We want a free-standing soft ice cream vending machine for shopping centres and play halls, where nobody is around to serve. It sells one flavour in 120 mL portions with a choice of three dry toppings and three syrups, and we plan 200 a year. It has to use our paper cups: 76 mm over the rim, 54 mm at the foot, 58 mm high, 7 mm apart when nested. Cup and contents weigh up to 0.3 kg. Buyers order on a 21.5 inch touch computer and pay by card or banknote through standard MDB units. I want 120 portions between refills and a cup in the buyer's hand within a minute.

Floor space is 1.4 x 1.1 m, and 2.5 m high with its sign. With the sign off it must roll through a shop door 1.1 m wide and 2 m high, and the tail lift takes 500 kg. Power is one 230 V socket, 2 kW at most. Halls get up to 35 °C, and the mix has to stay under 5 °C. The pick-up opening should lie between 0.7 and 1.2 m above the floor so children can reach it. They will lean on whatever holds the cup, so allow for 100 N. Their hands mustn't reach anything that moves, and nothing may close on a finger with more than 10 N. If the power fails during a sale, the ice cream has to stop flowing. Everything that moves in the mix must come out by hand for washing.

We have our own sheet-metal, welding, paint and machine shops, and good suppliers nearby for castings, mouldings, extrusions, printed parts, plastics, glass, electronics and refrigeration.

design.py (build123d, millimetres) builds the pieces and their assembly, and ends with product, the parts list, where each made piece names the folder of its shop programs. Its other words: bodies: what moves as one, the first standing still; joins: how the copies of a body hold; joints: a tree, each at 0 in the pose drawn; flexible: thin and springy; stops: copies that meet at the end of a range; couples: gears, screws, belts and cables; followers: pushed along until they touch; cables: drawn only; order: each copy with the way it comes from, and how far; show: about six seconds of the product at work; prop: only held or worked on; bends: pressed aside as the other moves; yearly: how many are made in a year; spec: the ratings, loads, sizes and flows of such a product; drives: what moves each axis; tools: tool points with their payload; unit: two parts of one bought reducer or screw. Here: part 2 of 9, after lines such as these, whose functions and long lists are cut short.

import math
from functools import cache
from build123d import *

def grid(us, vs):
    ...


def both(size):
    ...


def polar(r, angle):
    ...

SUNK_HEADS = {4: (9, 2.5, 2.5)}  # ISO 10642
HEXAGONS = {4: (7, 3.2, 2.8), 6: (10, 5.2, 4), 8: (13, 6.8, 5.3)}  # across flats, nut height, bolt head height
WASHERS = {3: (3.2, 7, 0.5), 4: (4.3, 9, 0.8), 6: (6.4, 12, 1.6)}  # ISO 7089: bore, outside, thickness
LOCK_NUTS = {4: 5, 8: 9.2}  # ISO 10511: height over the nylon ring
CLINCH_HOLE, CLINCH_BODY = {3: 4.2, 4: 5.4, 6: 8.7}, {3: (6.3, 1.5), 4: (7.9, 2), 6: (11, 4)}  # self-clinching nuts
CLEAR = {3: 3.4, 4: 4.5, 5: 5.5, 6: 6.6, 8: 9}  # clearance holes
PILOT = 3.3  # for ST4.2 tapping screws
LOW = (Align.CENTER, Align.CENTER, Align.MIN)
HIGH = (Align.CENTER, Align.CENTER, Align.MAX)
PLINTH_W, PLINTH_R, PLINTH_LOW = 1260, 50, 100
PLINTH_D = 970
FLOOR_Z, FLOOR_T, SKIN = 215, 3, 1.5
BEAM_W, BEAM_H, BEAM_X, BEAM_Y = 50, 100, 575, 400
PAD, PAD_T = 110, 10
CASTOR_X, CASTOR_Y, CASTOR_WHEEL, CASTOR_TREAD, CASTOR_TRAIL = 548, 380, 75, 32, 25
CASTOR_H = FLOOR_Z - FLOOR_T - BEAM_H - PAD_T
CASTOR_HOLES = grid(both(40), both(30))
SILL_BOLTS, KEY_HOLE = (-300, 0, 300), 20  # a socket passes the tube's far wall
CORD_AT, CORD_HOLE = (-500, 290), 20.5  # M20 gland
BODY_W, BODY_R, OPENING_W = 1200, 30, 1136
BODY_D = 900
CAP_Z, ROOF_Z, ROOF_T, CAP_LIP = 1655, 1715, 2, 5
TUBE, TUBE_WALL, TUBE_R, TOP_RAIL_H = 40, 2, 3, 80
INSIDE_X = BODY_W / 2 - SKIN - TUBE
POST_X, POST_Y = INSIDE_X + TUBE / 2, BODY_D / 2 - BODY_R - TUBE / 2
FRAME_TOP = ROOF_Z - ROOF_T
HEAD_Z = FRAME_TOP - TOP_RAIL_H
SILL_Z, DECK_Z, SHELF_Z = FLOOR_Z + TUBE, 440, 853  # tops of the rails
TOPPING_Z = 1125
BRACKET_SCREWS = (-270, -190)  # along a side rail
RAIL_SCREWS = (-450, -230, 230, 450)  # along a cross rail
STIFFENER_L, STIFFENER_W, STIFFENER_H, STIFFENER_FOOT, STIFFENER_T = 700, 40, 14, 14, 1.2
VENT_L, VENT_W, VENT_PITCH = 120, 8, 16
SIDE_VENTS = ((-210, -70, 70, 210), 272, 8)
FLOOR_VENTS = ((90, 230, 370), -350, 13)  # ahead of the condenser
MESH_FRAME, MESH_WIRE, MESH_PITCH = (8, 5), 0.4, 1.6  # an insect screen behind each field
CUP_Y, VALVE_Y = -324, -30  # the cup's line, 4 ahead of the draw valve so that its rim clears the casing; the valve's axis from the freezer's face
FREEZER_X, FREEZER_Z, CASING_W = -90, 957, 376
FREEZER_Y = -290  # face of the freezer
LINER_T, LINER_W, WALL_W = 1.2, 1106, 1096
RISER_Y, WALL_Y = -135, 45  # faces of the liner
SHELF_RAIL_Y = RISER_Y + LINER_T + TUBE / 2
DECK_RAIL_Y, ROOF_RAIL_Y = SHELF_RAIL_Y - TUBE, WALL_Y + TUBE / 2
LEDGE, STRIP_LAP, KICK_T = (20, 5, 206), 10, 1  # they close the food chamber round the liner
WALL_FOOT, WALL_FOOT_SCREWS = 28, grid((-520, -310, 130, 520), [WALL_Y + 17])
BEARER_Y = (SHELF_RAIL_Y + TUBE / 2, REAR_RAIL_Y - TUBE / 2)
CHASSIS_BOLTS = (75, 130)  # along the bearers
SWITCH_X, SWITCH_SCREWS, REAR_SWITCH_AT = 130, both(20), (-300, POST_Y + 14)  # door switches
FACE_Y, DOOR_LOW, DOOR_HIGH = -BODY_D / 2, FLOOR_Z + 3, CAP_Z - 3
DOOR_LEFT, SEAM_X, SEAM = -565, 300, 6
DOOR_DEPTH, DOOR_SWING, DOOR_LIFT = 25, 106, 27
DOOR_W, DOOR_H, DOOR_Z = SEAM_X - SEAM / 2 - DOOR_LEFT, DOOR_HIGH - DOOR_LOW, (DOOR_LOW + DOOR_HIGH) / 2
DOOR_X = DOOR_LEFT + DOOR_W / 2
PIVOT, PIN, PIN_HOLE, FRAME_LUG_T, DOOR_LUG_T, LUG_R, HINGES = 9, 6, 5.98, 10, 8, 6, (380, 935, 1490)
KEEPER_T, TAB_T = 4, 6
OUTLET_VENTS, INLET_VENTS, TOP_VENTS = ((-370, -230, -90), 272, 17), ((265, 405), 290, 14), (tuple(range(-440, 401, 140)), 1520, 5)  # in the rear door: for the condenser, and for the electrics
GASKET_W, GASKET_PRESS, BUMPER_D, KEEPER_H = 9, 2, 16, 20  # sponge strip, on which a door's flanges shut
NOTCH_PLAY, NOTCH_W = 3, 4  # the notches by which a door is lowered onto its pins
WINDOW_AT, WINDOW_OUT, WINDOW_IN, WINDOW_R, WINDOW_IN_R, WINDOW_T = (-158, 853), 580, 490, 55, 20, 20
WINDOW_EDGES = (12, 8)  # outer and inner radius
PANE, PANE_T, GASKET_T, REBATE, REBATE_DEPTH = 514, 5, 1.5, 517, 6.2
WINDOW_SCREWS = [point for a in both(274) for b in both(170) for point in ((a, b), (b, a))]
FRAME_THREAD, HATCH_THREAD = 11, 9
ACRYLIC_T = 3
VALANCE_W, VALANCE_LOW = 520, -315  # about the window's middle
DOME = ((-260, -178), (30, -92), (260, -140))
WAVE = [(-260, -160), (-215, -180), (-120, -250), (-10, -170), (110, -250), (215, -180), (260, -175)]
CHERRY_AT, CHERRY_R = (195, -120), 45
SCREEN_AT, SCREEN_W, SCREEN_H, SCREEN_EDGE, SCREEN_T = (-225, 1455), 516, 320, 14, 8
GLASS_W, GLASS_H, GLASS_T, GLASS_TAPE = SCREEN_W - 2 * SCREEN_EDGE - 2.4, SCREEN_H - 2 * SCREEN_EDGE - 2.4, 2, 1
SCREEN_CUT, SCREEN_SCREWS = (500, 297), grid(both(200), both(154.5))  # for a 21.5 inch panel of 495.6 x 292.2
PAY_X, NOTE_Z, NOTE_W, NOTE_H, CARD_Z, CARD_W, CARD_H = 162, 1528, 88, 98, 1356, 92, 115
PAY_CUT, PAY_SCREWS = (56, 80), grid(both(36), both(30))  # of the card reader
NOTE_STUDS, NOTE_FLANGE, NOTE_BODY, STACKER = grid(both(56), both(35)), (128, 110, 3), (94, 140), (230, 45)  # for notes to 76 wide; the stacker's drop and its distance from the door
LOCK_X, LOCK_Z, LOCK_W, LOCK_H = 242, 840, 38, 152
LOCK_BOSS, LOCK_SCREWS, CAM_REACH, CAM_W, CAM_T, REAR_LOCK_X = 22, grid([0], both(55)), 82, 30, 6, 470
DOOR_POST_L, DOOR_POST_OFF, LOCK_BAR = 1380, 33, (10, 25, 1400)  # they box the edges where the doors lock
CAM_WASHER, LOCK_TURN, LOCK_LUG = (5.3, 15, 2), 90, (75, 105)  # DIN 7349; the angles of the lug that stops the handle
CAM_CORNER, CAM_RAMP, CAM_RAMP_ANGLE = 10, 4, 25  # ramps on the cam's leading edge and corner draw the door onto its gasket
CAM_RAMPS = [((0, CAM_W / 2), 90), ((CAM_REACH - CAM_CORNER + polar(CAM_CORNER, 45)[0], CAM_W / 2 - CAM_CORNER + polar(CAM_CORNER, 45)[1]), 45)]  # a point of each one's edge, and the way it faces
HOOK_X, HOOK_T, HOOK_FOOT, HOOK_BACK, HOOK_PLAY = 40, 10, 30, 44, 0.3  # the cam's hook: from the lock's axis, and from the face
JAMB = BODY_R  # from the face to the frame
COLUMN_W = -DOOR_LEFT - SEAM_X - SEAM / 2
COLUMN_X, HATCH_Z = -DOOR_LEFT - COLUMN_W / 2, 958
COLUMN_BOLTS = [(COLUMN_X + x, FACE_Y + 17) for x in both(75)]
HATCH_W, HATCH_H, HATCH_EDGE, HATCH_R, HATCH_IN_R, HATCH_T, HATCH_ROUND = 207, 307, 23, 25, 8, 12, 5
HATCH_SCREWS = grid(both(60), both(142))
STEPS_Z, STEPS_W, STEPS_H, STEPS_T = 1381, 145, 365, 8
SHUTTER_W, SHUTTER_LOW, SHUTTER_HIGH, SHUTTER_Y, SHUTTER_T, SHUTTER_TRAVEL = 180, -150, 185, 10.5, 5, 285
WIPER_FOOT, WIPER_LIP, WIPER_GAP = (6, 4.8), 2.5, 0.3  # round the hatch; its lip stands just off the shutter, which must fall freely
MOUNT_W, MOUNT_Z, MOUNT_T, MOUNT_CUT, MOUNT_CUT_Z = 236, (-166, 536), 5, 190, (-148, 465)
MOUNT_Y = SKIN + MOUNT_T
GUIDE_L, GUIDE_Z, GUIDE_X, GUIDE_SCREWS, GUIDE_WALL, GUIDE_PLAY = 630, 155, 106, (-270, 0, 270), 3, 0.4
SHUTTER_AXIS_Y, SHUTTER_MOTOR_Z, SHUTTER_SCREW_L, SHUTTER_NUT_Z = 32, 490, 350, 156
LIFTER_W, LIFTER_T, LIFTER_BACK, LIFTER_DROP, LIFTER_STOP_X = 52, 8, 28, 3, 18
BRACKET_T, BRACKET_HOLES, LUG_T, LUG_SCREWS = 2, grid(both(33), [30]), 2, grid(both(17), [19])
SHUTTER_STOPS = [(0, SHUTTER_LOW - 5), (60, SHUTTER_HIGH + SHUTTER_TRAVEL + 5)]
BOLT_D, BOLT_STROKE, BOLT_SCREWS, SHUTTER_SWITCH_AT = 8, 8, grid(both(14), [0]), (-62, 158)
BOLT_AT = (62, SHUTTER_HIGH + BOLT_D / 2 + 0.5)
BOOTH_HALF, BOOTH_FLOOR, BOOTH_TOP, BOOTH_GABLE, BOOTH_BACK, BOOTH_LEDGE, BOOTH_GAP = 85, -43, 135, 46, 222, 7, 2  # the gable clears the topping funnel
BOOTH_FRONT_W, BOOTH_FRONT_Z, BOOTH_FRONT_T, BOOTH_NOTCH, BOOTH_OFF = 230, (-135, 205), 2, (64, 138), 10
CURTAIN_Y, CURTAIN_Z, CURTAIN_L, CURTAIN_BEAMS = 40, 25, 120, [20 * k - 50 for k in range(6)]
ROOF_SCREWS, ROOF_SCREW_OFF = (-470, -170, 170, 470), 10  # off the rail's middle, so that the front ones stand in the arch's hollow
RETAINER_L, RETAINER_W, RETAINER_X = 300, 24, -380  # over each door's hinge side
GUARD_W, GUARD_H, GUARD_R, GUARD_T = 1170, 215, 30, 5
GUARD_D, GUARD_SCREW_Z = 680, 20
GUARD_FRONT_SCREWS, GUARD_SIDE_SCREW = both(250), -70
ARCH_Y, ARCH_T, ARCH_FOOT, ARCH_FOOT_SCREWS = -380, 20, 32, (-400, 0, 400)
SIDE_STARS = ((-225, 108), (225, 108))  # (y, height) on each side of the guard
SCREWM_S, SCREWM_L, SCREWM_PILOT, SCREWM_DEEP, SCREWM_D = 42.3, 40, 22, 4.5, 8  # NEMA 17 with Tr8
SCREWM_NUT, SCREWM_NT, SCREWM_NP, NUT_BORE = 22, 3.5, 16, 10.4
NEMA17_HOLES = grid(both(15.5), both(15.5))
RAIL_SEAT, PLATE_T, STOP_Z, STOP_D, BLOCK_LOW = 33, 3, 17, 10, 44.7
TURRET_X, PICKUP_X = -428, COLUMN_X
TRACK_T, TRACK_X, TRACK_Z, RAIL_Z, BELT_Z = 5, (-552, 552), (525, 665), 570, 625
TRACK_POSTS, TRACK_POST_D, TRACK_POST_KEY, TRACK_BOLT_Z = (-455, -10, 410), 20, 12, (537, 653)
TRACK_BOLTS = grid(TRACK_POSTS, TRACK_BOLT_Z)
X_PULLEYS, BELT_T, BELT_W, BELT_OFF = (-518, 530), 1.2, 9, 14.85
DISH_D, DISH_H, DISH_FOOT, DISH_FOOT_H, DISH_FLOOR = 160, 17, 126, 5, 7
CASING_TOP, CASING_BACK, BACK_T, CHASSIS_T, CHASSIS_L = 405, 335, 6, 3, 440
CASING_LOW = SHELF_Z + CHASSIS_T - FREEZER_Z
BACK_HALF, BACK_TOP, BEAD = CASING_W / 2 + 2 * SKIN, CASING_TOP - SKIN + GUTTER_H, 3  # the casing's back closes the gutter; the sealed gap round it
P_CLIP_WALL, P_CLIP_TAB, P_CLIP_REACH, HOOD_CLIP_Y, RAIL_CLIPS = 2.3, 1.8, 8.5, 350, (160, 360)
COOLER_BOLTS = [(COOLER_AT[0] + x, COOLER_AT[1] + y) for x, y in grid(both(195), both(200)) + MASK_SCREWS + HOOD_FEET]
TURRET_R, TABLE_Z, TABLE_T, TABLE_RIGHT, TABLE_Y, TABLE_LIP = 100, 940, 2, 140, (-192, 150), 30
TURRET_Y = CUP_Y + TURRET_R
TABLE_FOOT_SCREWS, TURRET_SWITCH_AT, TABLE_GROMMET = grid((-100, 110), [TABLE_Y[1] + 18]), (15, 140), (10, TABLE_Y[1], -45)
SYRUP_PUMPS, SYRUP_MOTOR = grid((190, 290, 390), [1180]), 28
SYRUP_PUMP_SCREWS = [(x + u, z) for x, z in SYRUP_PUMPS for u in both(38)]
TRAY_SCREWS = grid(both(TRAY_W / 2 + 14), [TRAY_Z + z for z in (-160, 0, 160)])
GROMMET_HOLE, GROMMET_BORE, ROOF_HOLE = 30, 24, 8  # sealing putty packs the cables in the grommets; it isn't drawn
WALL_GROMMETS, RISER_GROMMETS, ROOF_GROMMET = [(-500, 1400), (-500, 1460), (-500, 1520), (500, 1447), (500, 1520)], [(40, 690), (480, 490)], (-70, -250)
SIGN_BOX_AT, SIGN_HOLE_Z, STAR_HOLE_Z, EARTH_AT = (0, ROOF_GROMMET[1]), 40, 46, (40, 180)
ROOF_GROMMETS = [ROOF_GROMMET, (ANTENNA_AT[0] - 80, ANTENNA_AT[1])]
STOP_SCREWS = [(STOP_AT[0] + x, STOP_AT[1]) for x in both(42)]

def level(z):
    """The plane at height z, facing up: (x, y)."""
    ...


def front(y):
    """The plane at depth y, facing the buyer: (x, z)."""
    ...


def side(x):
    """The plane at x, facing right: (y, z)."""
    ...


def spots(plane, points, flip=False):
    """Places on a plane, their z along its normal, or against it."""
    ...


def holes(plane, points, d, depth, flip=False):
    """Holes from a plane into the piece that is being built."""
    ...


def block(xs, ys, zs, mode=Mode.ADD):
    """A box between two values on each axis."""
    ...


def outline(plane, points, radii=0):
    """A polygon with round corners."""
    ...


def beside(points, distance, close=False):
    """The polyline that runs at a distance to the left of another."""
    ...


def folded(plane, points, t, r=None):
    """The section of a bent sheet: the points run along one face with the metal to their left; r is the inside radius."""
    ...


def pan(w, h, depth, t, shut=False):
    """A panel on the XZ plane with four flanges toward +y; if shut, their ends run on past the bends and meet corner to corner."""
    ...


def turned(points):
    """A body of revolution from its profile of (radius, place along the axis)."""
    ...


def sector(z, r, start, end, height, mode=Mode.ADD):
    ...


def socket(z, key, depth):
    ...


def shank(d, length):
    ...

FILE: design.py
@cache
def make_sunk_screw(d, length):
    head, height, key = SUNK_HEADS[d]
    with BuildPart() as screw:
        turned([*shank(d, length)[:-1], (d / 2, -height), (head / 2, 0), (0, 0)])
        socket(0, key, 0.7 * height)
    return screw.part


@cache
def make_set_screw(d, length):
    with BuildPart() as screw:
        turned([*shank(d, length), (0, 0)])
        socket(0, d / 2, length / 2)
    return screw.part


@cache
def make_hex_bolt(d, length):
    flats, _, height = HEXAGONS[d]
    with BuildPart() as bolt:
        turned([*shank(d, length), (0, 0)])
        with BuildSketch():
            RegularPolygon(flats / 2, 6, major_radius=False)
        extrude(amount=height)
    return bolt.part


@cache
def make_tapping_screw(d, length):
    with BuildPart() as screw:
        turned([(0, -length), (0.1 * d, -length), (d / 2, 0.8 * d - length), (d / 2, 0), (4, 0), (4, 2), (2.6, 3.5), (0, 3.5)])
        with Locations((0, 0, 3.5), Location((0, 0, 3.5), (0, 0, 90))):
            Box(4, 0.9, 2, align=HIGH, mode=Mode.SUBTRACT)
    return screw.part


@cache
def make_nut(d):
    flats, height, _ = HEXAGONS[d]
    with BuildPart() as nut:
        with BuildSketch():
            RegularPolygon(flats / 2, 6, major_radius=False)
            Circle(d / 2, mode=Mode.SUBTRACT)
        extrude(amount=height)
    return nut.part


@cache
def make_lock_nut(d):
    flats, height, _ = HEXAGONS[d]
    with BuildPart() as nut:
        add(make_nut(d))
        turned([(d / 2, height), (0.47 * flats, height), (0.4 * flats, LOCK_NUTS[d]), (d / 2, LOCK_NUTS[d])])
    return nut.part


@cache
def make_knurled_nut(d):
    with BuildPart() as nut:
        turned([(d / 2, 0), (d, 0), (d, 1.3 * d), (2 * d, 1.3 * d), (2 * d, 2.3 * d), (d / 2, 2.3 * d)])
    return nut.part


@cache
def make_thumb_screw(d, length):
    with BuildPart() as screw:
        turned([*shank(d, length), (d, 0), (d, 1.5 * d), (2 * d, 1.5 * d), (2 * d, 2.3 * d), (0, 2.3 * d)])
    return screw.part


@cache
def make_detent_pin(d, grip):
    with BuildPart() as pin:
        turned([*shank(d, grip + 6), (0.8 * d, 0), (0.8 * d, 2), (d / 2, 2), (d / 2, 10), (0, 10)])
        with Locations((d / 2 - 0.55, 0, -grip - 1)):
            Sphere(1, rotation=(0, 90, 0))  # sprung ball
        with Locations(Location((0, 0, 17.5), (90, 0, 0))):
            Torus(10.25, 0.75)  # ring
    return pin.part


@cache
def make_spacer(d, length):
    with BuildPart() as spacer:
        turned([(WASHERS[d][0] / 2, 0), (d, 0), (d, length), (WASHERS[d][0] / 2, length)])
    return spacer.part


@cache
def make_clinch_nut(d):
    shank_r, (body, height) = CLINCH_HOLE[d] / 2, CLINCH_BODY[d]
    with BuildPart() as nut:
        turned([(d / 2, -0.9), (shank_r, -0.9), (shank_r, 0), (body / 2, 0), (body / 2, height), (d / 2, height)])
    return nut.part


@cache
def make_clinch_stud(d, length):
    with BuildPart() as stud:
        turned([(0, 0), (d / 2, 0), (d / 2, length - 0.12 * d), (0.39 * d, length), (0, length)])
    return stud.part


@cache
def make_plain_washer(d):
    bore, outside, t = WASHERS[d]
    with BuildPart() as washer:
        turned([(bore / 2, 0), (outside / 2, 0), (outside / 2, t), (bore / 2, t)])
    return washer.part


@cache
def make_rod(d, length):
    with BuildPart() as rod:
        Cylinder(d / 2, length, align=HIGH)
    return rod.part


@cache
def make_dowel(d, length):
    with BuildPart() as dowel:
        Cylinder(d / 2, length, align=LOW)
        chamfer(dowel.edges().filter_by(GeomType.CIRCLE), 0.5)
    return dowel.part


@cache
def make_weld_stud(d, length):
    with BuildPart() as stud:
        turned([(0, 0), (d / 2 + 0.75, 0), (d / 2 + 0.75, 0.8), (d / 2, 0.8), (d / 2, length - 0.4), (d / 2 - 0.4, length), (0, length)])
    return stud.part


@cache
def make_o_ring(bore, cord):
    with BuildPart() as ring:
        Torus((bore + cord) / 2, cord / 2)
    return ring.part


@cache
def make_buffer(d, thread, stud):
    with BuildPart() as buffer:
        turned([(0, -stud), (thread / 2, -stud), (thread / 2, 0), (d / 2, 0), (d / 2, d), (0, d)])
    return buffer.part


# ---- Plinth ----


@cache
def make_floor():
    with BuildPart() as floor:
        with BuildSketch():
            RectangleRounded(PLINTH_W, PLINTH_D, PLINTH_R)
        extrude(amount=-FLOOR_T)
        holes(Plane.XY, grid(both(POST_X), SILL_BOLTS) + COOLER_BOLTS + COLUMN_BOLTS, CLINCH_HOLE[6], FLOOR_T)
        holes(Plane.XY, [CORD_AT], CORD_HOLE, FLOOR_T)
        vents(Plane.XY, FLOOR_VENTS, FLOOR_T)
    return floor.part


def half_wrap(w, d, t, r):
    """The section of one half of a skirt with round corners."""
    return folded(Plane.XY, [(-w / 2, 0), (-w / 2, -d / 2), (w / 2, -d / 2), (w / 2, 0)], t, r - t)


@cache
def make_plinth_skirt():
    with BuildPart() as skirt:
        extrude(half_wrap(PLINTH_W, PLINTH_D, SKIN, PLINTH_R), amount=FLOOR_Z - FLOOR_T - PLINTH_LOW)
    return skirt.part


def box_tube(length, w=TUBE, h=TUBE):
    """A length of hollow section along x."""
    with BuildSketch(Plane.YZ) as section:
        RectangleRounded(w, h, TUBE_R)
        RectangleRounded(w - 2 * TUBE_WALL, h - 2 * TUBE_WALL, TUBE_R - TUBE_WALL, mode=Mode.SUBTRACT)
    extrude(section.sketch, amount=length / 2, both=True)


@cache
def make_side_beam():
    with BuildPart() as beam:
        box_tube(2 * BEAM_Y + BEAM_W, BEAM_W, BEAM_H)
        holes(level(BEAM_H / 2), grid(SILL_BOLTS, [BEAM_X - POST_X]), CLINCH_BODY[6][0] + 3, TUBE_WALL)
    return beam.part


@cache
def make_cross_beam():
    with BuildPart() as beam:
        box_tube(2 * BEAM_X - BEAM_W, BEAM_W, BEAM_H)
    return beam.part


@cache
def make_castor_pad():
    with BuildPart() as pad:
        with BuildSketch():
            RectangleRounded(PAD, PAD, 10)
        extrude(amount=PAD_T)
        holes(level(PAD_T), CASTOR_HOLES, 8, PAD_T)
    return pad.part


@cache
def make_castor_plate():
    with BuildPart() as plate:
        with BuildSketch():
            RectangleRounded(100, 80, 8)
        extrude(amount=-3)
        holes(Plane.XY, CASTOR_HOLES, CLEAR[8], 3)
        turned([(0, -3), (27, -3), (27, -17), (0, -17)])  # swivel head
    return plate.part


@cache
def make_castor_fork():
    axle, half = CASTOR_WHEEL / 2 - CASTOR_H, CASTOR_TREAD / 2 + 4
    with BuildPart() as fork:
        extrude(folded(front(-27), [(half + 5, axle - 12), (half + 5, -17), (-half - 5, -17), (-half - 5, axle - 12)], 5, 2), amount=-70)
        extrude(outline(Plane.YZ, [(-27, -10), (-27, -28), (CASTOR_TRAIL - 8, axle - 12), (CASTOR_TRAIL + 14, axle - 12), (43, -10)], [0, 4, 8, 10, 0]), amount=30, both=True, mode=Mode.INTERSECT)
        with Locations(*spots(Plane.YZ, [(CASTOR_TRAIL, axle)])):
            Cylinder(5, 2 * half + 24)  # axle
        for way in both(1):  # axle heads and the wings of the tread brake
            with BuildSketch(side(way * (half + 5))):
                with Locations((CASTOR_TRAIL, axle)):
                    RegularPolygon(9, 6)
            extrude(amount=way * 7)
            extrude(folded(front(CASTOR_TRAIL - 22), [(way * (half + 6), axle), (way * (half + 6), axle + 34), (way * (half + 19), axle + 34)], 2), amount=-44)
    return fork.part


@cache
def make_castor_wheel():
    r, half = CASTOR_WHEEL / 2, CASTOR_TREAD / 2
    with BuildPart() as wheel:
        revolve(outline(Plane.XZ, [(5.05, -half - 3.5), (11, -half - 3.5), (11, 5 - half), (r - 11, 5 - half), (r - 10, -half), (r, -half), (r, half), (r - 10, half), (r - 11, half - 5), (11, half - 5),
                                   (11, half + 3.5), (5.05, half + 3.5)], [0, 0, 0, 0, 0, 5, 5, 0, 0, 0, 0, 0]))
    return wheel.part


# ---- Cabinet ----

CROSS_L, SIDE_L = 2 * INSIDE_X, 2 * POST_Y - TUBE


@cache
def make_post():
    with BuildPart() as post:
        box_tube(FRAME_TOP - FLOOR_Z)
    return post.part


@cache
def make_side_sill():
    with BuildPart() as sill:
        box_tube(SIDE_L)
        holes(level(TUBE / 2), grid(SILL_BOLTS, [0]), KEY_HOLE, TUBE_WALL)
        holes(level(-TUBE / 2), grid(SILL_BOLTS, [0]), CLEAR[6], TUBE_WALL, True)
    return sill.part


@cache
def make_side_rail():
    with BuildPart() as rail:
        box_tube(SIDE_L)
    return rail.part


@cache
def make_bracket_rail():
    with BuildPart() as rail:
        box_tube(SIDE_L)
        holes(level(TUBE / 2), grid(BRACKET_SCREWS, [0]), PILOT, TUBE_WALL)
    return rail.part


@cache
def make_top_side_rail():
    with BuildPart() as rail:
        box_tube(SIDE_L, h=TOP_RAIL_H)
    return rail.part


@cache
def make_cross_rail():
    with BuildPart() as rail:
        box_tube(CROSS_L)
        holes(front(TUBE / 2), grid([LINE_X[0] + clip_screw(CLIPPED[0]), *RAIL_CLIPS], [0]), PILOT, TUBE_WALL, True)  # for the refrigerant lines' clips
    return rail.part


@cache
def make_rear_sill():
    with BuildPart() as sill:
        box_tube(CROSS_L)
        holes(level(TUBE / 2), [(REAR_SWITCH_AT[0] + x, REAR_SWITCH_AT[1] - POST_Y) for x in SWITCH_SCREWS], PILOT, TUBE_WALL)
    return sill.part


@cache
def make_liner_rail():
    with BuildPart() as rail:
        box_tube(CROSS_L)
        holes(level(TUBE / 2), grid((RAIL_SCREWS[0], RAIL_SCREWS[-1], *both(330)), [0]), PILOT, TUBE_WALL)
    return rail.part


@cache
def make_deck_rail():
    with BuildPart() as rail:
        box_tube(CROSS_L)
        holes(level(TUBE / 2), grid([*RAIL_SCREWS, *(SWITCH_X + x for x in SWITCH_SCREWS)], [0]), PILOT, TUBE_WALL)
    return rail.part


@cache
def make_top_cross_rail():
    with BuildPart() as rail:
        box_tube(CROSS_L, h=TOP_RAIL_H)
        holes(level(TOP_RAIL_H / 2), grid(ROOF_SCREWS, [ROOF_SCREW_OFF]), PILOT, TUBE_WALL)
    return rail.part


@cache
def make_bearer():
    with BuildPart() as bearer:
        box_tube(BEARER_Y[1] - BEARER_Y[0])
        bolts = [(y - sum(BEARER_Y) / 2, 0) for y in CHASSIS_BOLTS]
        holes(level(TUBE / 2), bolts, CLEAR[8], TUBE_WALL)
        holes(level(-TUBE / 2), bolts, KEY_HOLE, TUBE_WALL, True)
    return bearer.part


TRACK_POST_Z = (DECK_Z - TUBE, SHELF_Z - TUBE)


@cache
def make_track_post():
    """It stands behind the liner's riser and carries the track."""
    bolts = [(z - sum(TRACK_POST_Z) / 2, 0) for z in TRACK_BOLT_Z]
    with BuildPart() as post:
        box_tube(TRACK_POST_Z[1] - TRACK_POST_Z[0], h=TRACK_POST_D)
        holes(level(-TRACK_POST_D / 2), bolts, CLEAR[5], TUBE_WALL, True)
        holes(level(TRACK_POST_D / 2), bolts, TRACK_POST_KEY, TUBE_WALL)  # for the head and its key
    return post.part


def vents(plane, field, depth):
    us, first, rows = field
    with BuildSketch(plane) as slots:
        with Locations(*grid(us, [first + VENT_PITCH * k for k in range(rows)])):
            SlotOverall(VENT_L, VENT_W)
    extrude(slots.sketch, amount=depth, both=True, mode=Mode.SUBTRACT)


def field_middle(field):
    us, first, rows = field
    return ((us[0] + us[-1]) / 2, first + VENT_PITCH * (rows - 1) / 2)


@cache
def make_mesh(field):
    """A framed insect screen with meshes of 1.2; only its long wires are drawn"""
    (us, _, rows), (rim, t) = field, MESH_FRAME
    w, h = us[-1] - us[0] + VENT_L + 2, VENT_PITCH * (rows - 1) + VENT_W + 2
    with BuildPart() as mesh:
        Box(w + 2 * rim, h + 2 * rim, t, align=LOW)
        Box(w, h, t, align=LOW, mode=Mode.SUBTRACT)
        with Locations((0, 0, t - 2 * MESH_WIRE)):
            with GridLocations(0, MESH_PITCH, 1, int(h / MESH_PITCH)):
                Box(w, MESH_WIRE, MESH_WIRE, align=LOW)
    return mesh.part


@cache
def make_side_panel():
    lip, half = (BODY_W - OPENING_W) / 2, BODY_D / 2
    with BuildPart() as panel:
        extrude(folded(Plane.XY, [(lip, half), (0, half), (0, -half), (lip, -half)], SKIN, BODY_R - SKIN), amount=FRAME_TOP - FLOOR_Z)
        vents(Plane.YZ.shift_origin((0, 0, -FLOOR_Z)), SIDE_VENTS, SKIN)
    return panel.part


@cache
def make_stiffener(length=STIFFENER_L):
    w, foot = STIFFENER_W / 2, STIFFENER_W / 2 + STIFFENER_FOOT
    rise = STIFFENER_H - STIFFENER_T
    with BuildPart() as stiffener:
        extrude(folded(Plane.YZ, [(-foot, 0), (-w, 0), (-w, rise), (w, rise), (w, 0), (foot, 0)], STIFFENER_T), amount=length / 2, both=True)
    return stiffener.part


LINER_SCREWS = [(DECK_Z, -POST_Y, RAIL_SCREWS), (DECK_Z, DECK_RAIL_Y, (RAIL_SCREWS[0], RAIL_SCREWS[-1], *both(330))), (SHELF_Z, SHELF_RAIL_Y, (RAIL_SCREWS[0], RAIL_SCREWS[-1], *both(330)))]


FREEZER_GAP = [FREEZER_X + x for x in both(BACK_HALF + BEAD)]


@cache
def make_liner():
    riser = RISER_Y + LINER_T
    with BuildPart() as liner:
        extrude(folded(Plane.YZ, [(-POST_Y - TUBE / 2, DECK_Z), (riser, DECK_Z), (riser, SHELF_Z), (WALL_Y + WALL_FOOT, SHELF_Z)], LINER_T), amount=LINER_W / 2, both=True)
        block(FREEZER_GAP, (RISER_Y - 1, WALL_Y + WALL_FOOT), (SHELF_Z - 10, SHELF_Z + LINER_T), Mode.SUBTRACT)
        block([X_PULLEYS[0] + x for x in both(30)], (RISER_Y - 1, riser + 1), (BELT_Z - 38, BELT_Z + 30), Mode.SUBTRACT)
        for z, y, xs in LINER_SCREWS:
            holes(level(z + LINER_T), grid(xs, [y]), CLEAR[5], LINER_T)
        holes(level(DECK_Z + LINER_T), [(SWITCH_X + x, -POST_Y) for x in SWITCH_SCREWS], CLEAR[5], LINER_T)
        holes(level(SHELF_Z + LINER_T), around((TURRET_X, TURRET_Y), TABLE_FOOT_SCREWS) + WALL_FOOT_SCREWS, PILOT, LINER_T)
        holes(front(RISER_Y), TRACK_BOLTS, CLEAR[5], LINER_T)
        holes(front(RISER_Y), IDLER_SPOTS, CLEAR[8], LINER_T)  # room for the screws' tips
        holes(front(RISER_Y), RISER_GROMMETS, GROMMET_HOLE, LINER_T)
    return liner.part


@cache
def make_wall():
    back, low, top = WALL_Y + LINER_T, SHELF_Z + 2 * LINER_T, HEAD_Z - LINER_T
    with BuildPart() as wall:
        extrude(folded(Plane.YZ, [(WALL_Y + WALL_FOOT, low), (back, low), (back, top), (ROOF_RAIL_Y + TUBE / 2, top)], LINER_T), amount=WALL_W / 2, both=True)
        block(FREEZER_GAP, (WALL_Y, WALL_Y + WALL_FOOT), (SHELF_Z, FREEZER_Z + BACK_TOP + BEAD), Mode.SUBTRACT)
        holes(level(low), WALL_FOOT_SCREWS, CLEAR[5], LINER_T)
        holes(level(HEAD_Z), grid(ROOF_SCREWS, [ROOF_RAIL_Y + ROOF_SCREW_OFF]), CLEAR[5], LINER_T)
        holes(front(WALL_Y), WALL_GROMMETS, GROMMET_HOLE, LINER_T)
        holes(front(WALL_Y), TRAY_SCREWS, CLEAR[4], LINER_T)
        holes(front(WALL_Y), SYRUP_PUMPS, SYRUP_MOTOR + 2, LINER_T)
        holes(front(WALL_Y), SYRUP_PUMP_SCREWS + STOP_SCREWS, PILOT, LINER_T)
    return wall.part


@cache
def make_ledge():
    """Welded to a side rail, it closes the gap under the liner's edge."""
    with BuildPart() as ledge:
        Box(LEDGE[0], LEDGE[2], LEDGE[1], align=HIGH)
    return ledge.part


@cache
def make_riser_strip():
    """It closes the chamber between the liner's riser and a side panel."""
    with BuildPart() as strip:
        block((WALL_W / 2, INSIDE_X + TUBE), both(SKIN / 2), (DECK_Z, SHELF_Z - TUBE))
    return strip.part


@cache
def make_wall_strip(notched):
    """It closes the chamber between the wall and a side panel; the right one passes the toppings' rail."""
    near, edge, far, low, rail = WALL_W / 2 - STRIP_LAP, LINER_W / 2 + 0.5, INSIDE_X + TUBE, SHELF_Z + SKIN, TOPPING_Z - TABLE_T
    notch = [(far, rail - TUBE), (INSIDE_X, rail - TUBE), (INSIDE_X, rail), (far, rail)] * notched
    corners = [(near, low), (edge, low), (edge, SHELF_Z), (far, SHELF_Z), *notch, (far, HEAD_Z), (INSIDE_X, HEAD_Z), (INSIDE_X, HEAD_Z + STRIP_LAP), (near, HEAD_Z + STRIP_LAP)]
    with BuildPart() as strip:
        extrude(outline(Plane.XZ, corners), amount=SKIN / 2, both=True)
    return strip.part


@cache
def make_kick_plate():
    """It parts the machine bay from the room behind the main door."""
    with BuildPart() as plate:
        block(both(INSIDE_X), (0, KICK_T), (SILL_Z, DECK_Z - TUBE))
    return plate.part


@cache
def make_freezer_bead():
    """Sealant between the freezer and the liner, along the shelf and round the casing's back."""
    (near, far), edge, back = (y - FREEZER_Y for y in (RISER_Y + LINER_T, WALL_Y + 2)), BACK_HALF + BEAD, (WALL_Y - FREEZER_Y, WALL_Y + 2 - FREEZER_Y)
    with BuildPart() as bead:
        block(both(edge), back, (CASING_LOW, BACK_TOP + BEAD))
        block(both(BACK_HALF), back, (CASING_LOW, BACK_TOP), Mode.SUBTRACT)
        for way in both(1):
            block((way * CASING_W / 2, way * edge), (near, far), (CASING_LOW - CHASSIS_T, CASING_LOW))
    return bead.part


def tray_section(d, h):
    return [(-d / 2, h), (-d / 2, 0), (d / 2, 0), (d / 2, h)]


@cache
def make_tray(w, d, h):
    """A channel, which two welded ends close."""
    with BuildPart() as tray:
        extrude(folded(Plane.YZ, tray_section(d, h), LINER_T), amount=w / 2 - LINER_T, both=True)
    return tray.part


@cache
def make_tray_end(d, h):
    with BuildPart() as end:
        extrude(outline(Plane.YZ, tray_section(d, h), [0, 2 * LINER_T, 2 * LINER_T, 0]), amount=LINER_T / 2, both=True)
    return end.part


# ---- Doors ----


def around(centre, points):
    return [(centre[0] + u, centre[1] + v) for u, v in points]


def on_door(centre, points=((0, 0),)):
    return around((centre[0] - DOOR_X, centre[1] - DOOR_Z), points)


def cut_out(centre, w, h, r, depth=SKIN, y=0):
    with BuildSketch(front(y)) as opening:
        with Locations(centre):
            RectangleRounded(w, h, r)
    extrude(opening.sketch, amount=-depth, mode=Mode.SUBTRACT)


def door_leaf(w, lock_x):
    """A door with the notches for its hinges and the holes for its lock."""
    pan(w, DOOR_H, DOOR_DEPTH, SKIN, shut=True)
    for z in HINGES:
        block((-w / 2, NOTCH_W - w / 2), (0, DOOR_DEPTH), (z - DOOR_Z - FRAME_LUG_T - DOOR_LIFT - NOTCH_PLAY, z - DOOR_Z + NOTCH_PLAY), Mode.SUBTRACT)
    pivot = (lock_x, LOCK_Z - DOOR_Z)
    holes(Plane.XZ, [pivot], LOCK_BOSS + 0.5, SKIN)
    holes(Plane.XZ, around(pivot, LOCK_SCREWS), CLEAR[4], SKIN)


@cache
def make_main_door():
    with BuildPart() as door:
        door_leaf(DOOR_W, LOCK_X - DOOR_X)
        cut_out(*on_door(WINDOW_AT), WINDOW_IN, WINDOW_IN, WINDOW_IN_R)
        cut_out(*on_door(SCREEN_AT), *SCREEN_CUT, 4)
        cut_out(*on_door((PAY_X, NOTE_Z)), NOTE_W + 1, NOTE_H + 1, 0.5)
        cut_out(*on_door((PAY_X, CARD_Z)), *PAY_CUT, 3)
        holes(Plane.XZ, on_door((PAY_X, NOTE_Z), NOTE_STUDS), 4, SKIN)
        holes(Plane.XZ, on_door(WINDOW_AT, WINDOW_SCREWS) + on_door(SCREEN_AT, SCREEN_SCREWS) + on_door((PAY_X, CARD_Z), PAY_SCREWS), CLEAR[4], SKIN)
    return door.part


@cache
def make_rear_door():
    with BuildPart() as door:
        door_leaf(-2 * DOOR_LEFT, REAR_LOCK_X)
        for field in (OUTLET_VENTS, INLET_VENTS, TOP_VENTS):
            vents(Plane.XZ.shift_origin((0, 0, -DOOR_Z)), field, SKIN)
    return door.part


@cache
def make_door_post():
    with BuildPart() as post:
        box_tube(DOOR_POST_L, DOOR_DEPTH)
    return post.part


@cache
def make_lock_bar():
    with BuildPart() as bar:
        Box(*LOCK_BAR)
    return bar.part


@cache
def make_frame_lug():
    reach = JAMB - PIVOT
    with BuildPart() as lug:
        extrude(outline(Plane.XY, [(-LUG_R, -LUG_R), (LUG_R, -LUG_R), (LUG_R, reach), (-28, reach), (-28, reach - 6), (-LUG_R, reach - 9)], [LUG_R, LUG_R, 2, 0, 2, 2]), amount=-FRAME_LUG_T)
        holes(Plane.XY, [(0, 0)], PIN_HOLE, FRAME_LUG_T)
    return lug.part


@cache
def make_door_lug():
    foot = SKIN - PIVOT
    with BuildPart() as lug:
        extrude(outline(Plane.XY, [(-LUG_R, foot), (30, foot), (30, foot + 4), (LUG_R, LUG_R + 1), (-LUG_R, LUG_R + 1)], [2, 0, 2, LUG_R, LUG_R]), amount=DOOR_LUG_T)
        holes(level(DOOR_LUG_T), [(0, 0)], PIN + 0.2, DOOR_LUG_T)
    return lug.part


@cache
def make_keeper():
    with BuildPart() as keeper:
        with BuildSketch():
            RectangleRounded(44, KEEPER_H, 3)
        extrude(amount=KEEPER_T)
    return keeper.part


@cache
def make_bumper():
    with BuildPart() as bumper:
        Cylinder(BUMPER_D / 2, JAMB - DOOR_DEPTH, align=LOW)
    return bumper.part


BUMPER_X, BUMPER_Z = (SEAM_X - 20, INSIDE_X - 20), (FLOOR_Z + 8, HEAD_Z + 14)  # of the main and the rear door


@cache
def make_door_gasket(rear):
    """Lengths of sponge strip on the frame's face, butted against hinges, bumpers and keeper; (x, z) as on the machine's front."""
    left, t = DOOR_LEFT - 6, JAMB - DOOR_DEPTH + GASKET_PRESS
    right, stop = -left if rear else SEAM_X + SEAM / 2, BUMPER_X[rear]
    with BuildPart() as gasket:
        block((left, right), (FLOOR_Z, CAP_Z), (0, t))
        block((left + GASKET_W, right - GASKET_W * rear), (FLOOR_Z + GASKET_W, CAP_Z - GASKET_W), (0, t), Mode.SUBTRACT)
        block([stop + x for x in both(BUMPER_D / 2)], (FLOOR_Z, CAP_Z), (0, t), Mode.SUBTRACT)
        for z in HINGES:
            block((left, 0), (z - FRAME_LUG_T, z), (0, t), Mode.SUBTRACT)
        block((0, right), [LOCK_Z + z for z in both(KEEPER_H / 2)], (0, t), Mode.SUBTRACT)
    return gasket.part


@cache
def make_seam_gasket():
    """On the column's side; the main door's edge wipes onto it."""
    with BuildPart() as gasket:
        block((-SEAM - GASKET_PRESS, 0), (-GASKET_W, 0), (FLOOR_Z, DOOR_HIGH))
    return gasket.part


@cache
def make_hinge_plug():
    """It fills a door's notch below the hinge, once the door hangs."""
    with BuildPart() as plug:
        block((-PIVOT, 3), (SKIN - PIVOT, DOOR_DEPTH - PIVOT), (-FRAME_LUG_T - DOOR_LIFT - NOTCH_PLAY, -FRAME_LUG_T - 0.5))
    return plug.part


@cache
def make_lock_case():
    with BuildPart() as case:
        with BuildSketch():
            RectangleRounded(LOCK_W, LOCK_H, 3)
        extrude(amount=6)
        Cylinder(LOCK_BOSS / 2, JAMB - 4, align=HIGH)
        holes(level(6), [(0, 0)], 12.1, JAMB + 2)
        sector(4 - JAMB, LOCK_BOSS / 2 - 1.5, LOCK_LUG[0] - LOCK_TURN, LOCK_LUG[1], 3, Mode.SUBTRACT)
        holes(Plane.XY, LOCK_SCREWS, 4, 5.2, True)
    return case.part

@cache
def make_lock_handle():
    with BuildPart() as handle:
        with BuildSketch(level(6.2)):
            RectangleRounded(LOCK_W - 10, LOCK_H - 10, 3)
        extrude(amount=7)
        chamfer(handle.edges().group_by(Axis.Z)[-1], 1.5)
        turned([(0, 6.2), (6, 6.2), (6, 3.8 - JAMB), (9, 3.8 - JAMB), (9, -JAMB), (0, -JAMB)])
        sector(3.8 - JAMB, 9, *LOCK_LUG, 3)
        block(both(4), both(4), (-JAMB, 0.2 - JAMB - CAM_T))
        holes(level(-JAMB - CAM_T), [(0, 0)], 5, 12, True)
        holes(level(13.2), [(0, 0)], 14, 0.6)  # key barrel
    return handle.part


@cache
def make_lock_cam():
    with BuildPart() as cam:
        with BuildSketch():
            with Locations(((CAM_REACH - CAM_W / 2) / 2, 0)):
                RectangleRounded(CAM_REACH + CAM_W / 2, CAM_W, CAM_CORNER)
            Rectangle(8.3, 8.3, mode=Mode.SUBTRACT)
        extrude(amount=-CAM_T)
        run = CAM_RAMP / math.tan(math.radians(CAM_RAMP_ANGLE))
        for at_edge, facing in CAM_RAMPS:
            across = Plane((*at_edge, 0), (*polar(1, facing), 0), (*polar(1, facing - 90), 0))
            extrude(outline(across, [(-run, 0), (run, -2 * CAM_RAMP), (run, 0)]), amount=CAM_REACH, both=True, mode=Mode.SUBTRACT)
    return cam.part


@cache
def make_cam_washer():
    bore, outside, t = CAM_WASHER
    with BuildPart() as washer:
        tube(outside, (outside - bore) / 2, t)
    return washer.part


@cache
def make_cam_hook():
    """Welded on the door's post, it backs the shut cam close to the lock bar, so that a pull on the door passes by spindle and screw."""
    post, throat, edge = -SKIN - DOOR_DEPTH, -JAMB - CAM_T - HOOK_PLAY, CAM_W / 2 + 2
    corners = [(edge, post), (edge + HOOK_FOOT, post), (edge + HOOK_FOOT, -HOOK_BACK), (-CAM_W / 2, -HOOK_BACK), (-CAM_W / 2, throat - 2), (8 - CAM_W / 2, throat), (edge, throat)]
    with BuildPart() as hook:
        extrude(outline(side(HOOK_X), corners, [0, 0, 8, 2, 0, 0, 1.5]), amount=HOOK_T)
    return hook.part


@cache
def make_window_frame():
    with BuildPart() as frame:
        with BuildSketch():
            RectangleRounded(WINDOW_OUT, WINDOW_OUT, WINDOW_R)
            RectangleRounded(WINDOW_IN, WINDOW_IN, WINDOW_IN_R, mode=Mode.SUBTRACT)
        extrude(amount=WINDOW_T)
        fillet(frame.faces().sort_by(Axis.Z)[-1].outer_wire().edges(), WINDOW_EDGES[0])
        fillet(frame.faces().sort_by(Axis.Z)[-1].inner_wires()[0].edges(), WINDOW_EDGES[1])
        with BuildSketch():
            RectangleRounded(REBATE, REBATE, WINDOW_IN_R)
        extrude(amount=REBATE_DEPTH, mode=Mode.SUBTRACT)
        holes(Plane.XY, WINDOW_SCREWS, 4, FRAME_THREAD, True)
    return frame.part


@cache
def make_pane():
    with BuildPart() as pane:
        with BuildSketch():
            RectangleRounded(PANE, PANE, WINDOW_IN_R)
        extrude(amount=PANE_T)
    return pane.part


@cache
def make_pane_gasket():
    with BuildPart() as gasket:
        with BuildSketch():
            RectangleRounded(PANE, PANE, WINDOW_IN_R)
            RectangleRounded(WINDOW_IN + 4, WINDOW_IN + 4, WINDOW_IN_R - 8, mode=Mode.SUBTRACT)
        extrude(amount=GASKET_T)
    return gasket.part


@cache
def make_valance():
    with BuildPart() as valance:
        with BuildSketch():
            with BuildLine():
                ThreePointArc(*DOME)
                Polyline(DOME[0], (-VALANCE_W / 2, VALANCE_LOW), (VALANCE_W / 2, VALANCE_LOW), DOME[-1])
            make_face()
        extrude(amount=-ACRYLIC_T)
        holes(Plane.XY, grid(both(170), [-274]), 12, ACRYLIC_T)
    return valance.part


@cache
def make_wave():
    with BuildPart() as wave:
        extrude(outline(Plane.XY, [*WAVE, (VALANCE_W / 2, VALANCE_LOW), (-VALANCE_W / 2, VALANCE_LOW)], [0, 80, 85, 100, 95, 80, 0, 0, 0]), amount=-ACRYLIC_T)
        holes(Plane.XY, grid(both(170), [-274]), 12, ACRYLIC_T)
    return wave.part


@cache
def make_cherry():
    with BuildPart() as cherry:
        Cylinder(CHERRY_R, ACRYLIC_T, align=HIGH)
        extrude(outline(Plane.XY, [(10, 10), (50, 30), (48, 72), (28, 72)], [0, 6, 8, 8]), amount=-ACRYLIC_T)
    return cherry.part


@cache
def make_screen_case():
    with BuildPart() as case:
        with BuildSketch():
            RectangleRounded(SCREEN_W, SCREEN_H, 22)
        extrude(amount=SCREEN_T)
        fillet(case.edges().group_by(Axis.Z)[-1], 2)
        with BuildSketch(level(SCREEN_T)):
            RectangleRounded(SCREEN_W - 2 * SCREEN_EDGE, SCREEN_H - 2 * SCREEN_EDGE, 9)
        extrude(amount=-GLASS_T - GLASS_TAPE, mode=Mode.SUBTRACT)
        with BuildSketch():
            RectangleRounded(SCREEN_CUT[0] - 2, SCREEN_CUT[1] - 2, 4)
        extrude(amount=-32)
        block(both(110), both(70), (-32, -52))  # computer
        holes(Plane.XY, SCREEN_SCREWS, 4, 5.2, True)
    return case.part


@cache
def make_screen_tape():
    with BuildPart() as tape:
        with BuildSketch(level(SCREEN_T - GLASS_T)):
            RectangleRounded(GLASS_W, GLASS_H, 8)
            RectangleRounded(GLASS_W - 10, GLASS_H - 10, 3, mode=Mode.SUBTRACT)
        extrude(amount=-GLASS_TAPE)
    return tape.part


@cache
def make_screen_glass():
    with BuildPart() as glass:
        with BuildSketch(level(SCREEN_T)):
            RectangleRounded(GLASS_W, GLASS_H, 8)
        extrude(amount=-GLASS_T)
    return glass.part


@cache
def make_note_acceptor():
    """Its bezel comes through the door from behind."""
    half, (w, h, t), (width, depth) = NOTE_H / 2, NOTE_FLANGE, NOTE_BODY
    with BuildPart() as acceptor:
        extrude(outline(Plane.YZ, [(-half, -SKIN), (half, -SKIN), (half, 24), (half - 34, 28), (half - 36, 10), (-half + 14, 12), (-half, 22)], [0, 0, 4, 2, 0, 6, 2]), amount=NOTE_W / 2, both=True)
        block(both(w / 2), both(h / 2), (-SKIN - t, -SKIN))
        block(both(width / 2), both(half), (-depth, -SKIN))
        block(both(width / 2), (-STACKER[0], 0), (-depth, -STACKER[1]))  # stacker with its cash box
        block(both(39), (6, 9), (-30, 30), Mode.SUBTRACT)  # note slot
        holes(level(-SKIN), NOTE_STUDS, CLEAR[4], t)
    return acceptor.part


@cache
def make_card_reader():
    with BuildPart() as reader:
        with BuildSketch():
            RectangleRounded(CARD_W, CARD_H, 6)
        extrude(amount=26)
        chamfer(reader.edges().group_by(Axis.Z)[-1], 5)
        block(both(29), (-24, 44), (24, 26), Mode.SUBTRACT)
        block(both(28), (-41, -38.5), (14, 26), Mode.SUBTRACT)  # card slot
        block(both(PAY_CUT[0] / 2 - 1.5), both(PAY_CUT[1] / 2 - 1.5), (0, -30))
        holes(Plane.XY, PAY_SCREWS, 4, 6, True)
    return reader.part


@cache
def make_card_display():
    with BuildPart() as display:
        block(both(29), (-24, 44), (24, 26))
    return display.part


# ---- Right column and hatch ----


@cache
def make_column():
    middle = HATCH_Z - (FLOOR_Z + DOOR_HIGH) / 2
    with BuildPart() as column:
        pan(COLUMN_W, DOOR_HIGH - FLOOR_Z, JAMB, SKIN, shut=True)
        cut_out((0, middle), HATCH_W - 2 * HATCH_EDGE, HATCH_H - 2 * HATCH_EDGE, HATCH_IN_R)
        holes(Plane.XZ, around((0, middle), HATCH_SCREWS), CLEAR[3], SKIN)
        holes(level((DOOR_HIGH - FLOOR_Z) / 2), around((-COLUMN_X, -FACE_Y), COLUMN_BOLTS), CLEAR[6], DOOR_HIGH - FLOOR_Z)
    return column.part


@cache
def make_column_tab():
    with BuildPart() as tab:
        extrude(outline(Plane.XY, [(-95, 4), (95, 4), (95, JAMB), (-95, JAMB)], [4, 4, 0, 0]), amount=TAB_T)
        holes(level(TAB_T), around((-COLUMN_X, -FACE_Y), COLUMN_BOLTS), 6, TAB_T)
    return tab.part


@cache
def make_hatch_frame():
    with BuildPart() as frame:
        with BuildSketch():
            RectangleRounded(HATCH_W, HATCH_H, HATCH_R)
            RectangleRounded(HATCH_W - 2 * HATCH_EDGE, HATCH_H - 2 * HATCH_EDGE, HATCH_IN_R, mode=Mode.SUBTRACT)
        extrude(amount=HATCH_T)
        fillet(frame.edges().group_by(Axis.Z)[-1], HATCH_ROUND)
        holes(Plane.XY, HATCH_SCREWS, 3, HATCH_THREAD, True)
    return frame.part


@cache
def make_steps_panel():
    with BuildPart() as panel:
        with BuildSketch():
            RectangleRounded(STEPS_W, STEPS_H, 18)
        extrude(amount=STEPS_T)
    return panel.part


GUIDE_SPOTS, BRACKET_SPOTS = grid(both(GUIDE_X), [GUIDE_Z + z for z in GUIDE_SCREWS]), around((0, SHUTTER_MOTOR_Z), BRACKET_HOLES)


@cache
def make_shutter_mount():
    with BuildPart() as mount:
        for w, (low, high), mode in ((MOUNT_W, MOUNT_Z, Mode.ADD), (MOUNT_CUT, MOUNT_CUT_Z, Mode.SUBTRACT)):
            extrude(outline(Plane.XY, [(-w / 2, low), (w / 2, low), (w / 2, high), (-w / 2, high)], 5), amount=-MOUNT_T, mode=mode)
        holes(Plane.XY, GUIDE_SPOTS + BRACKET_SPOTS + SHUTTER_STOPS, 4, MOUNT_T)
    return mount.part


@cache
def make_shutter():
    with BuildPart() as shutter:
        extrude(outline(Plane.XZ, [(-SHUTTER_W / 2, SHUTTER_LOW), (SHUTTER_W / 2, SHUTTER_LOW), (SHUTTER_W / 2, SHUTTER_HIGH), (-SHUTTER_W / 2, SHUTTER_HIGH)], 3), amount=-SHUTTER_T)
        holes(Plane.XZ, around((0, SHUTTER_NUT_Z), LUG_SCREWS), CLEAR[4], SHUTTER_T)
    return shutter.part


@cache
def make_hatch_wiper():
    w, h = HATCH_W - 2 * HATCH_EDGE, HATCH_H - 2 * HATCH_EDGE
    with BuildPart() as wiper:
        for rim, t in (WIPER_FOOT, (WIPER_LIP, SHUTTER_Y - SKIN - WIPER_GAP)):
            Box(w + 2 * rim, h + 2 * rim, t, align=LOW)
        Box(w, h, SHUTTER_Y, align=LOW, mode=Mode.SUBTRACT)
    return wiper.part


def guide_section():
    """(x, y) from the line of the screws on the mount."""
    web, floor = SHUTTER_W / 2 + GUIDE_PLAY - GUIDE_X, SHUTTER_Y - MOUNT_Y - GUIDE_PLAY
    lip = floor + SHUTTER_T + 2 * GUIDE_PLAY
    return [(web - 7, 0), (10, 0), (10, floor), (web + GUIDE_WALL, floor), (web + GUIDE_WALL, lip + GUIDE_WALL), (web - 7, lip + GUIDE_WALL), (web - 7, lip), (web, lip), (web, floor), (web - 7, floor)]


@cache
def make_shutter_guide():
    with BuildPart() as guide:
        extrude(outline(Plane.XY, guide_section()), amount=GUIDE_L / 2, both=True)
        holes(Plane.XZ, grid([0], GUIDE_SCREWS), CLEAR[4], 5)
    return guide.part


def nema17_seat(plane, depth):
    holes(plane, [(0, 0)], SCREWM_PILOT + 0.5, depth)
    holes(plane, NEMA17_HOLES, CLEAR[3], depth)


@cache
def make_shutter_motor_bracket():
    """Its rear flange is the lifter's upper stop."""
    wall, back, stop = MOUNT_Y - SHUTTER_AXIS_Y, LIFTER_BACK - 1 - BRACKET_T, SHUTTER_NUT_Z + SHUTTER_TRAVEL - SHUTTER_MOTOR_Z
    with BuildPart() as bracket:
        extrude(folded(Plane.YZ, [(wall, 45), (wall, -BRACKET_T), (back, -BRACKET_T), (back, stop)], BRACKET_T), amount=44, both=True)
        nema17_seat(Plane.XY, BRACKET_T)
        holes(front(wall), BRACKET_HOLES, CLEAR[4], BRACKET_T)
    return bracket.part


@cache
def make_shutter_lug():
    """A fork that only lies on the lifter: the shutter closes by its own weight, 4 N, and the motor can't press it down."""
    wall = SHUTTER_Y + SHUTTER_T - SHUTTER_AXIS_Y
    with BuildPart() as lug:
        extrude(folded(Plane.YZ, [(wall, 28), (wall, 0), (14, 0)], LUG_T), amount=LIFTER_W / 2, both=True)
        block(both(SCREWM_NUT / 2 + 1.5), (-SCREWM_NUT / 2 - 0.7, 14), (0, LUG_T), Mode.SUBTRACT)
        holes(front(wall), LUG_SCREWS, CLEAR[4], LUG_T)
    return lug.part


@cache
def make_lifter():
    """Its front edge runs on the shutter, which keeps the nut from turning."""
    half, edge = LIFTER_W / 2, SHUTTER_Y + SHUTTER_T - SHUTTER_AXIS_Y + 0.3
    with BuildPart() as lifter:
        extrude(outline(Plane.XY, [(-half, edge), (half, edge), (half, LIFTER_BACK), (-half, LIFTER_BACK)], 2), amount=-LIFTER_T)
        holes(Plane.XY, [(0, 0)], NUT_BORE, LIFTER_T)
        holes(Plane.XY, grid(both(SCREWM_NP / 2), [0]), 3, LIFTER_T)
    return lifter.part


@cache
def make_lifter_stop():
    with BuildPart() as stop:
        Cylinder(STOP_D / 2, SHUTTER_NUT_Z - LIFTER_T - LIFTER_DROP - BOOTH_TOP, align=LOW)
    return stop.part


BOOTH_Y = SHUTTER_Y - GUIDE_PLAY + BOOTH_OFF + BOOTH_FRONT_T
BOOTH_SPOTS = GUIDE_SPOTS[:4]  # it shares the guides' lower screws


def gable(grow, low):
    """The booth's outside from right to left, as (x, z), with its sides moved out."""
    half, ridge = BOOTH_HALF + LINER_T + grow, BOOTH_HALF + LINER_T - BOOTH_GABLE
    eave = BOOTH_TOP - half + ridge
    return [(half, low), (half, eave), (ridge, BOOTH_TOP), (-ridge, BOOTH_TOP), (-half, eave), (-half, low)]


@cache
def make_booth_front():
    half, (low, high), (notch, floor) = BOOTH_FRONT_W / 2, BOOTH_FRONT_Z, BOOTH_NOTCH
    inside, thickness = front(BOOTH_Y), BOOTH_FRONT_T
    with BuildPart() as sheet:
        extrude(outline(inside, [(-half, low), (half, low), (half, high), (notch / 2, high), (notch / 2, floor), (-notch / 2, floor), (-notch / 2, high), (-half, high)], 4), amount=thickness)
        extrude(outline(inside, beside(gable(0, BOOTH_FLOOR - 6), 6, True), 4), amount=thickness, mode=Mode.SUBTRACT)
        for points, d in ((BOOTH_SPOTS, CLEAR[4]), ([BOLT_AT], BOLT_D + 0.5), ([*around(BOLT_AT, BOLT_SCREWS), SHUTTER_SWITCH_AT], 3)):
            holes(inside, points, d, thickness, True)
    return sheet.part


@cache
def make_booth_hood():
    with BuildPart() as hood:
        extrude(folded(front(BOOTH_BACK), gable(0, BOOTH_FLOOR), LINER_T), amount=BOOTH_BACK - BOOTH_Y)
        block(both(2 * BOOTH_HALF), (BOOTH_BACK - 2, BOOTH_BACK), (BOOTH_FLOOR, BOOTH_FLOOR + 2), Mode.SUBTRACT)  # clears the floor's bend
        holes(side(2 * BOOTH_HALF), grid([CURTAIN_Y], [CURTAIN_Z + z for z in CURTAIN_BEAMS]), 5, 4 * BOOTH_HALF)
    return hood.part


@cache
def make_booth_floor():
    low, back = BOOTH_FLOOR - LINER_T, BOOTH_BACK + LINER_T
    with BuildPart() as floor:
        extrude(folded(Plane.YZ, [(BOOTH_Y, low), (back, low), (back, BOOTH_TOP)], LINER_T), amount=2 * BOOTH_HALF, both=True)
        extrude(outline(front(back), gable(BOOTH_LEDGE, low)), amount=back, mode=Mode.INTERSECT)
        holes(level(BOOTH_FLOOR), [(0, CUP_Y - FACE_Y)], DISH_D + 2 * BOOTH_GAP, LINER_T)
    return floor.part


@cache
def make_shutter_lock():
    with BuildPart() as case:
        Box(36, 14, 2, align=LOW)
        Box(18, 18, 36, align=LOW)
        holes(Plane.XY, [(0, 0)], BOLT_D + 0.1, 30, True)
        holes(level(8), [(0, 0)], BOLT_D + 3, BOLT_STROKE + 4, True)
        holes(level(2), BOLT_SCREWS, CLEAR[3], 2)
    return case.part


@cache
def make_shutter_bolt():
    """Sprung out over the shut shutter's top edge; the coil draws it back."""
    r, tip = BOLT_D / 2, SHUTTER_Y - 1 - BOOTH_Y
    with BuildPart() as bolt:
        turned([(0, tip), (r - 0.5, tip), (r, tip + 0.5), (r, 8), (r + 1.4, 8), (r + 1.4, 12), (r, 12), (r, 21), (0, 21)])
    return bolt.part


@cache
def make_light_barrier():
    with BuildPart() as barrier:
        Box(16, CURTAIN_L, 12, align=LOW)
        holes(Plane.XY, grid([0], CURTAIN_BEAMS), 4, 0.6, True)
    return barrier.part


# ---- Cap and sign ----


@cache
def make_roof():
    with BuildPart() as roof:
        with BuildSketch():
            RectangleRounded(BODY_W + 2 * CAP_LIP, BODY_D + 2 * CAP_LIP, BODY_R + CAP_LIP)
        extrude(amount=-ROOF_T)
        holes(Plane.XY, grid(ROOF_SCREWS, both(POST_Y - ROOF_SCREW_OFF)), CLEAR[5], ROOF_T)
        holes(Plane.XY, grid(ARCH_FOOT_SCREWS, [ARCH_Y + ARCH_FOOT - 11]), CLINCH_HOLE[4], ROOF_T)
        holes(Plane.XY, ROOF_GROMMETS, ROOF_HOLE, ROOF_T)
    return roof.part


@cache
def make_cap_skirt():
    with BuildPart() as skirt:
        extrude(half_wrap(BODY_W + 2 * CAP_LIP, BODY_D + 2 * CAP_LIP, SKIN, BODY_R + CAP_LIP), amount=FRAME_TOP - CAP_Z)
    return skirt.part


@cache
def make_door_retainer():
    with BuildPart() as retainer:
        extrude(outline(Plane.XY, [(-RETAINER_L / 2, 0), (RETAINER_L / 2, 0), (RETAINER_L / 2, RETAINER_W), (-RETAINER_L / 2, RETAINER_W)], [0, 0, 4, 4]), amount=KEEPER_T)
    return retainer.part


@cache
def make_guard_bracket():
    with BuildPart() as bracket:
        extrude(folded(Plane.YZ, [(0, GUARD_SCREW_Z + 10), (0, 0), (25, 0)], BRACKET_T), amount=15, both=True)
        holes(Plane.XZ, [(0, GUARD_SCREW_Z)], CLINCH_HOLE[4], BRACKET_T)
    return bracket.part


@cache
def make_guard():
    with BuildPart() as guard:
        extrude(half_wrap(GUARD_W, GUARD_D, GUARD_T, GUARD_R), amount=GUARD_H)
        holes(front(-GUARD_D / 2), grid(GUARD_FRONT_SCREWS, [GUARD_SCREW_Z]), CLEAR[5], GUARD_T)
        holes(front(-GUARD_D / 2), [(0, SIGN_HOLE_Z)], CLEAR[5], GUARD_T)
        holes(side(GUARD_W / 2), [(GUARD_SIDE_SCREW, GUARD_SCREW_Z), (SIDE_STARS[0][0], STAR_HOLE_Z)], CLEAR[5], GUARD_W)
    return guard.part
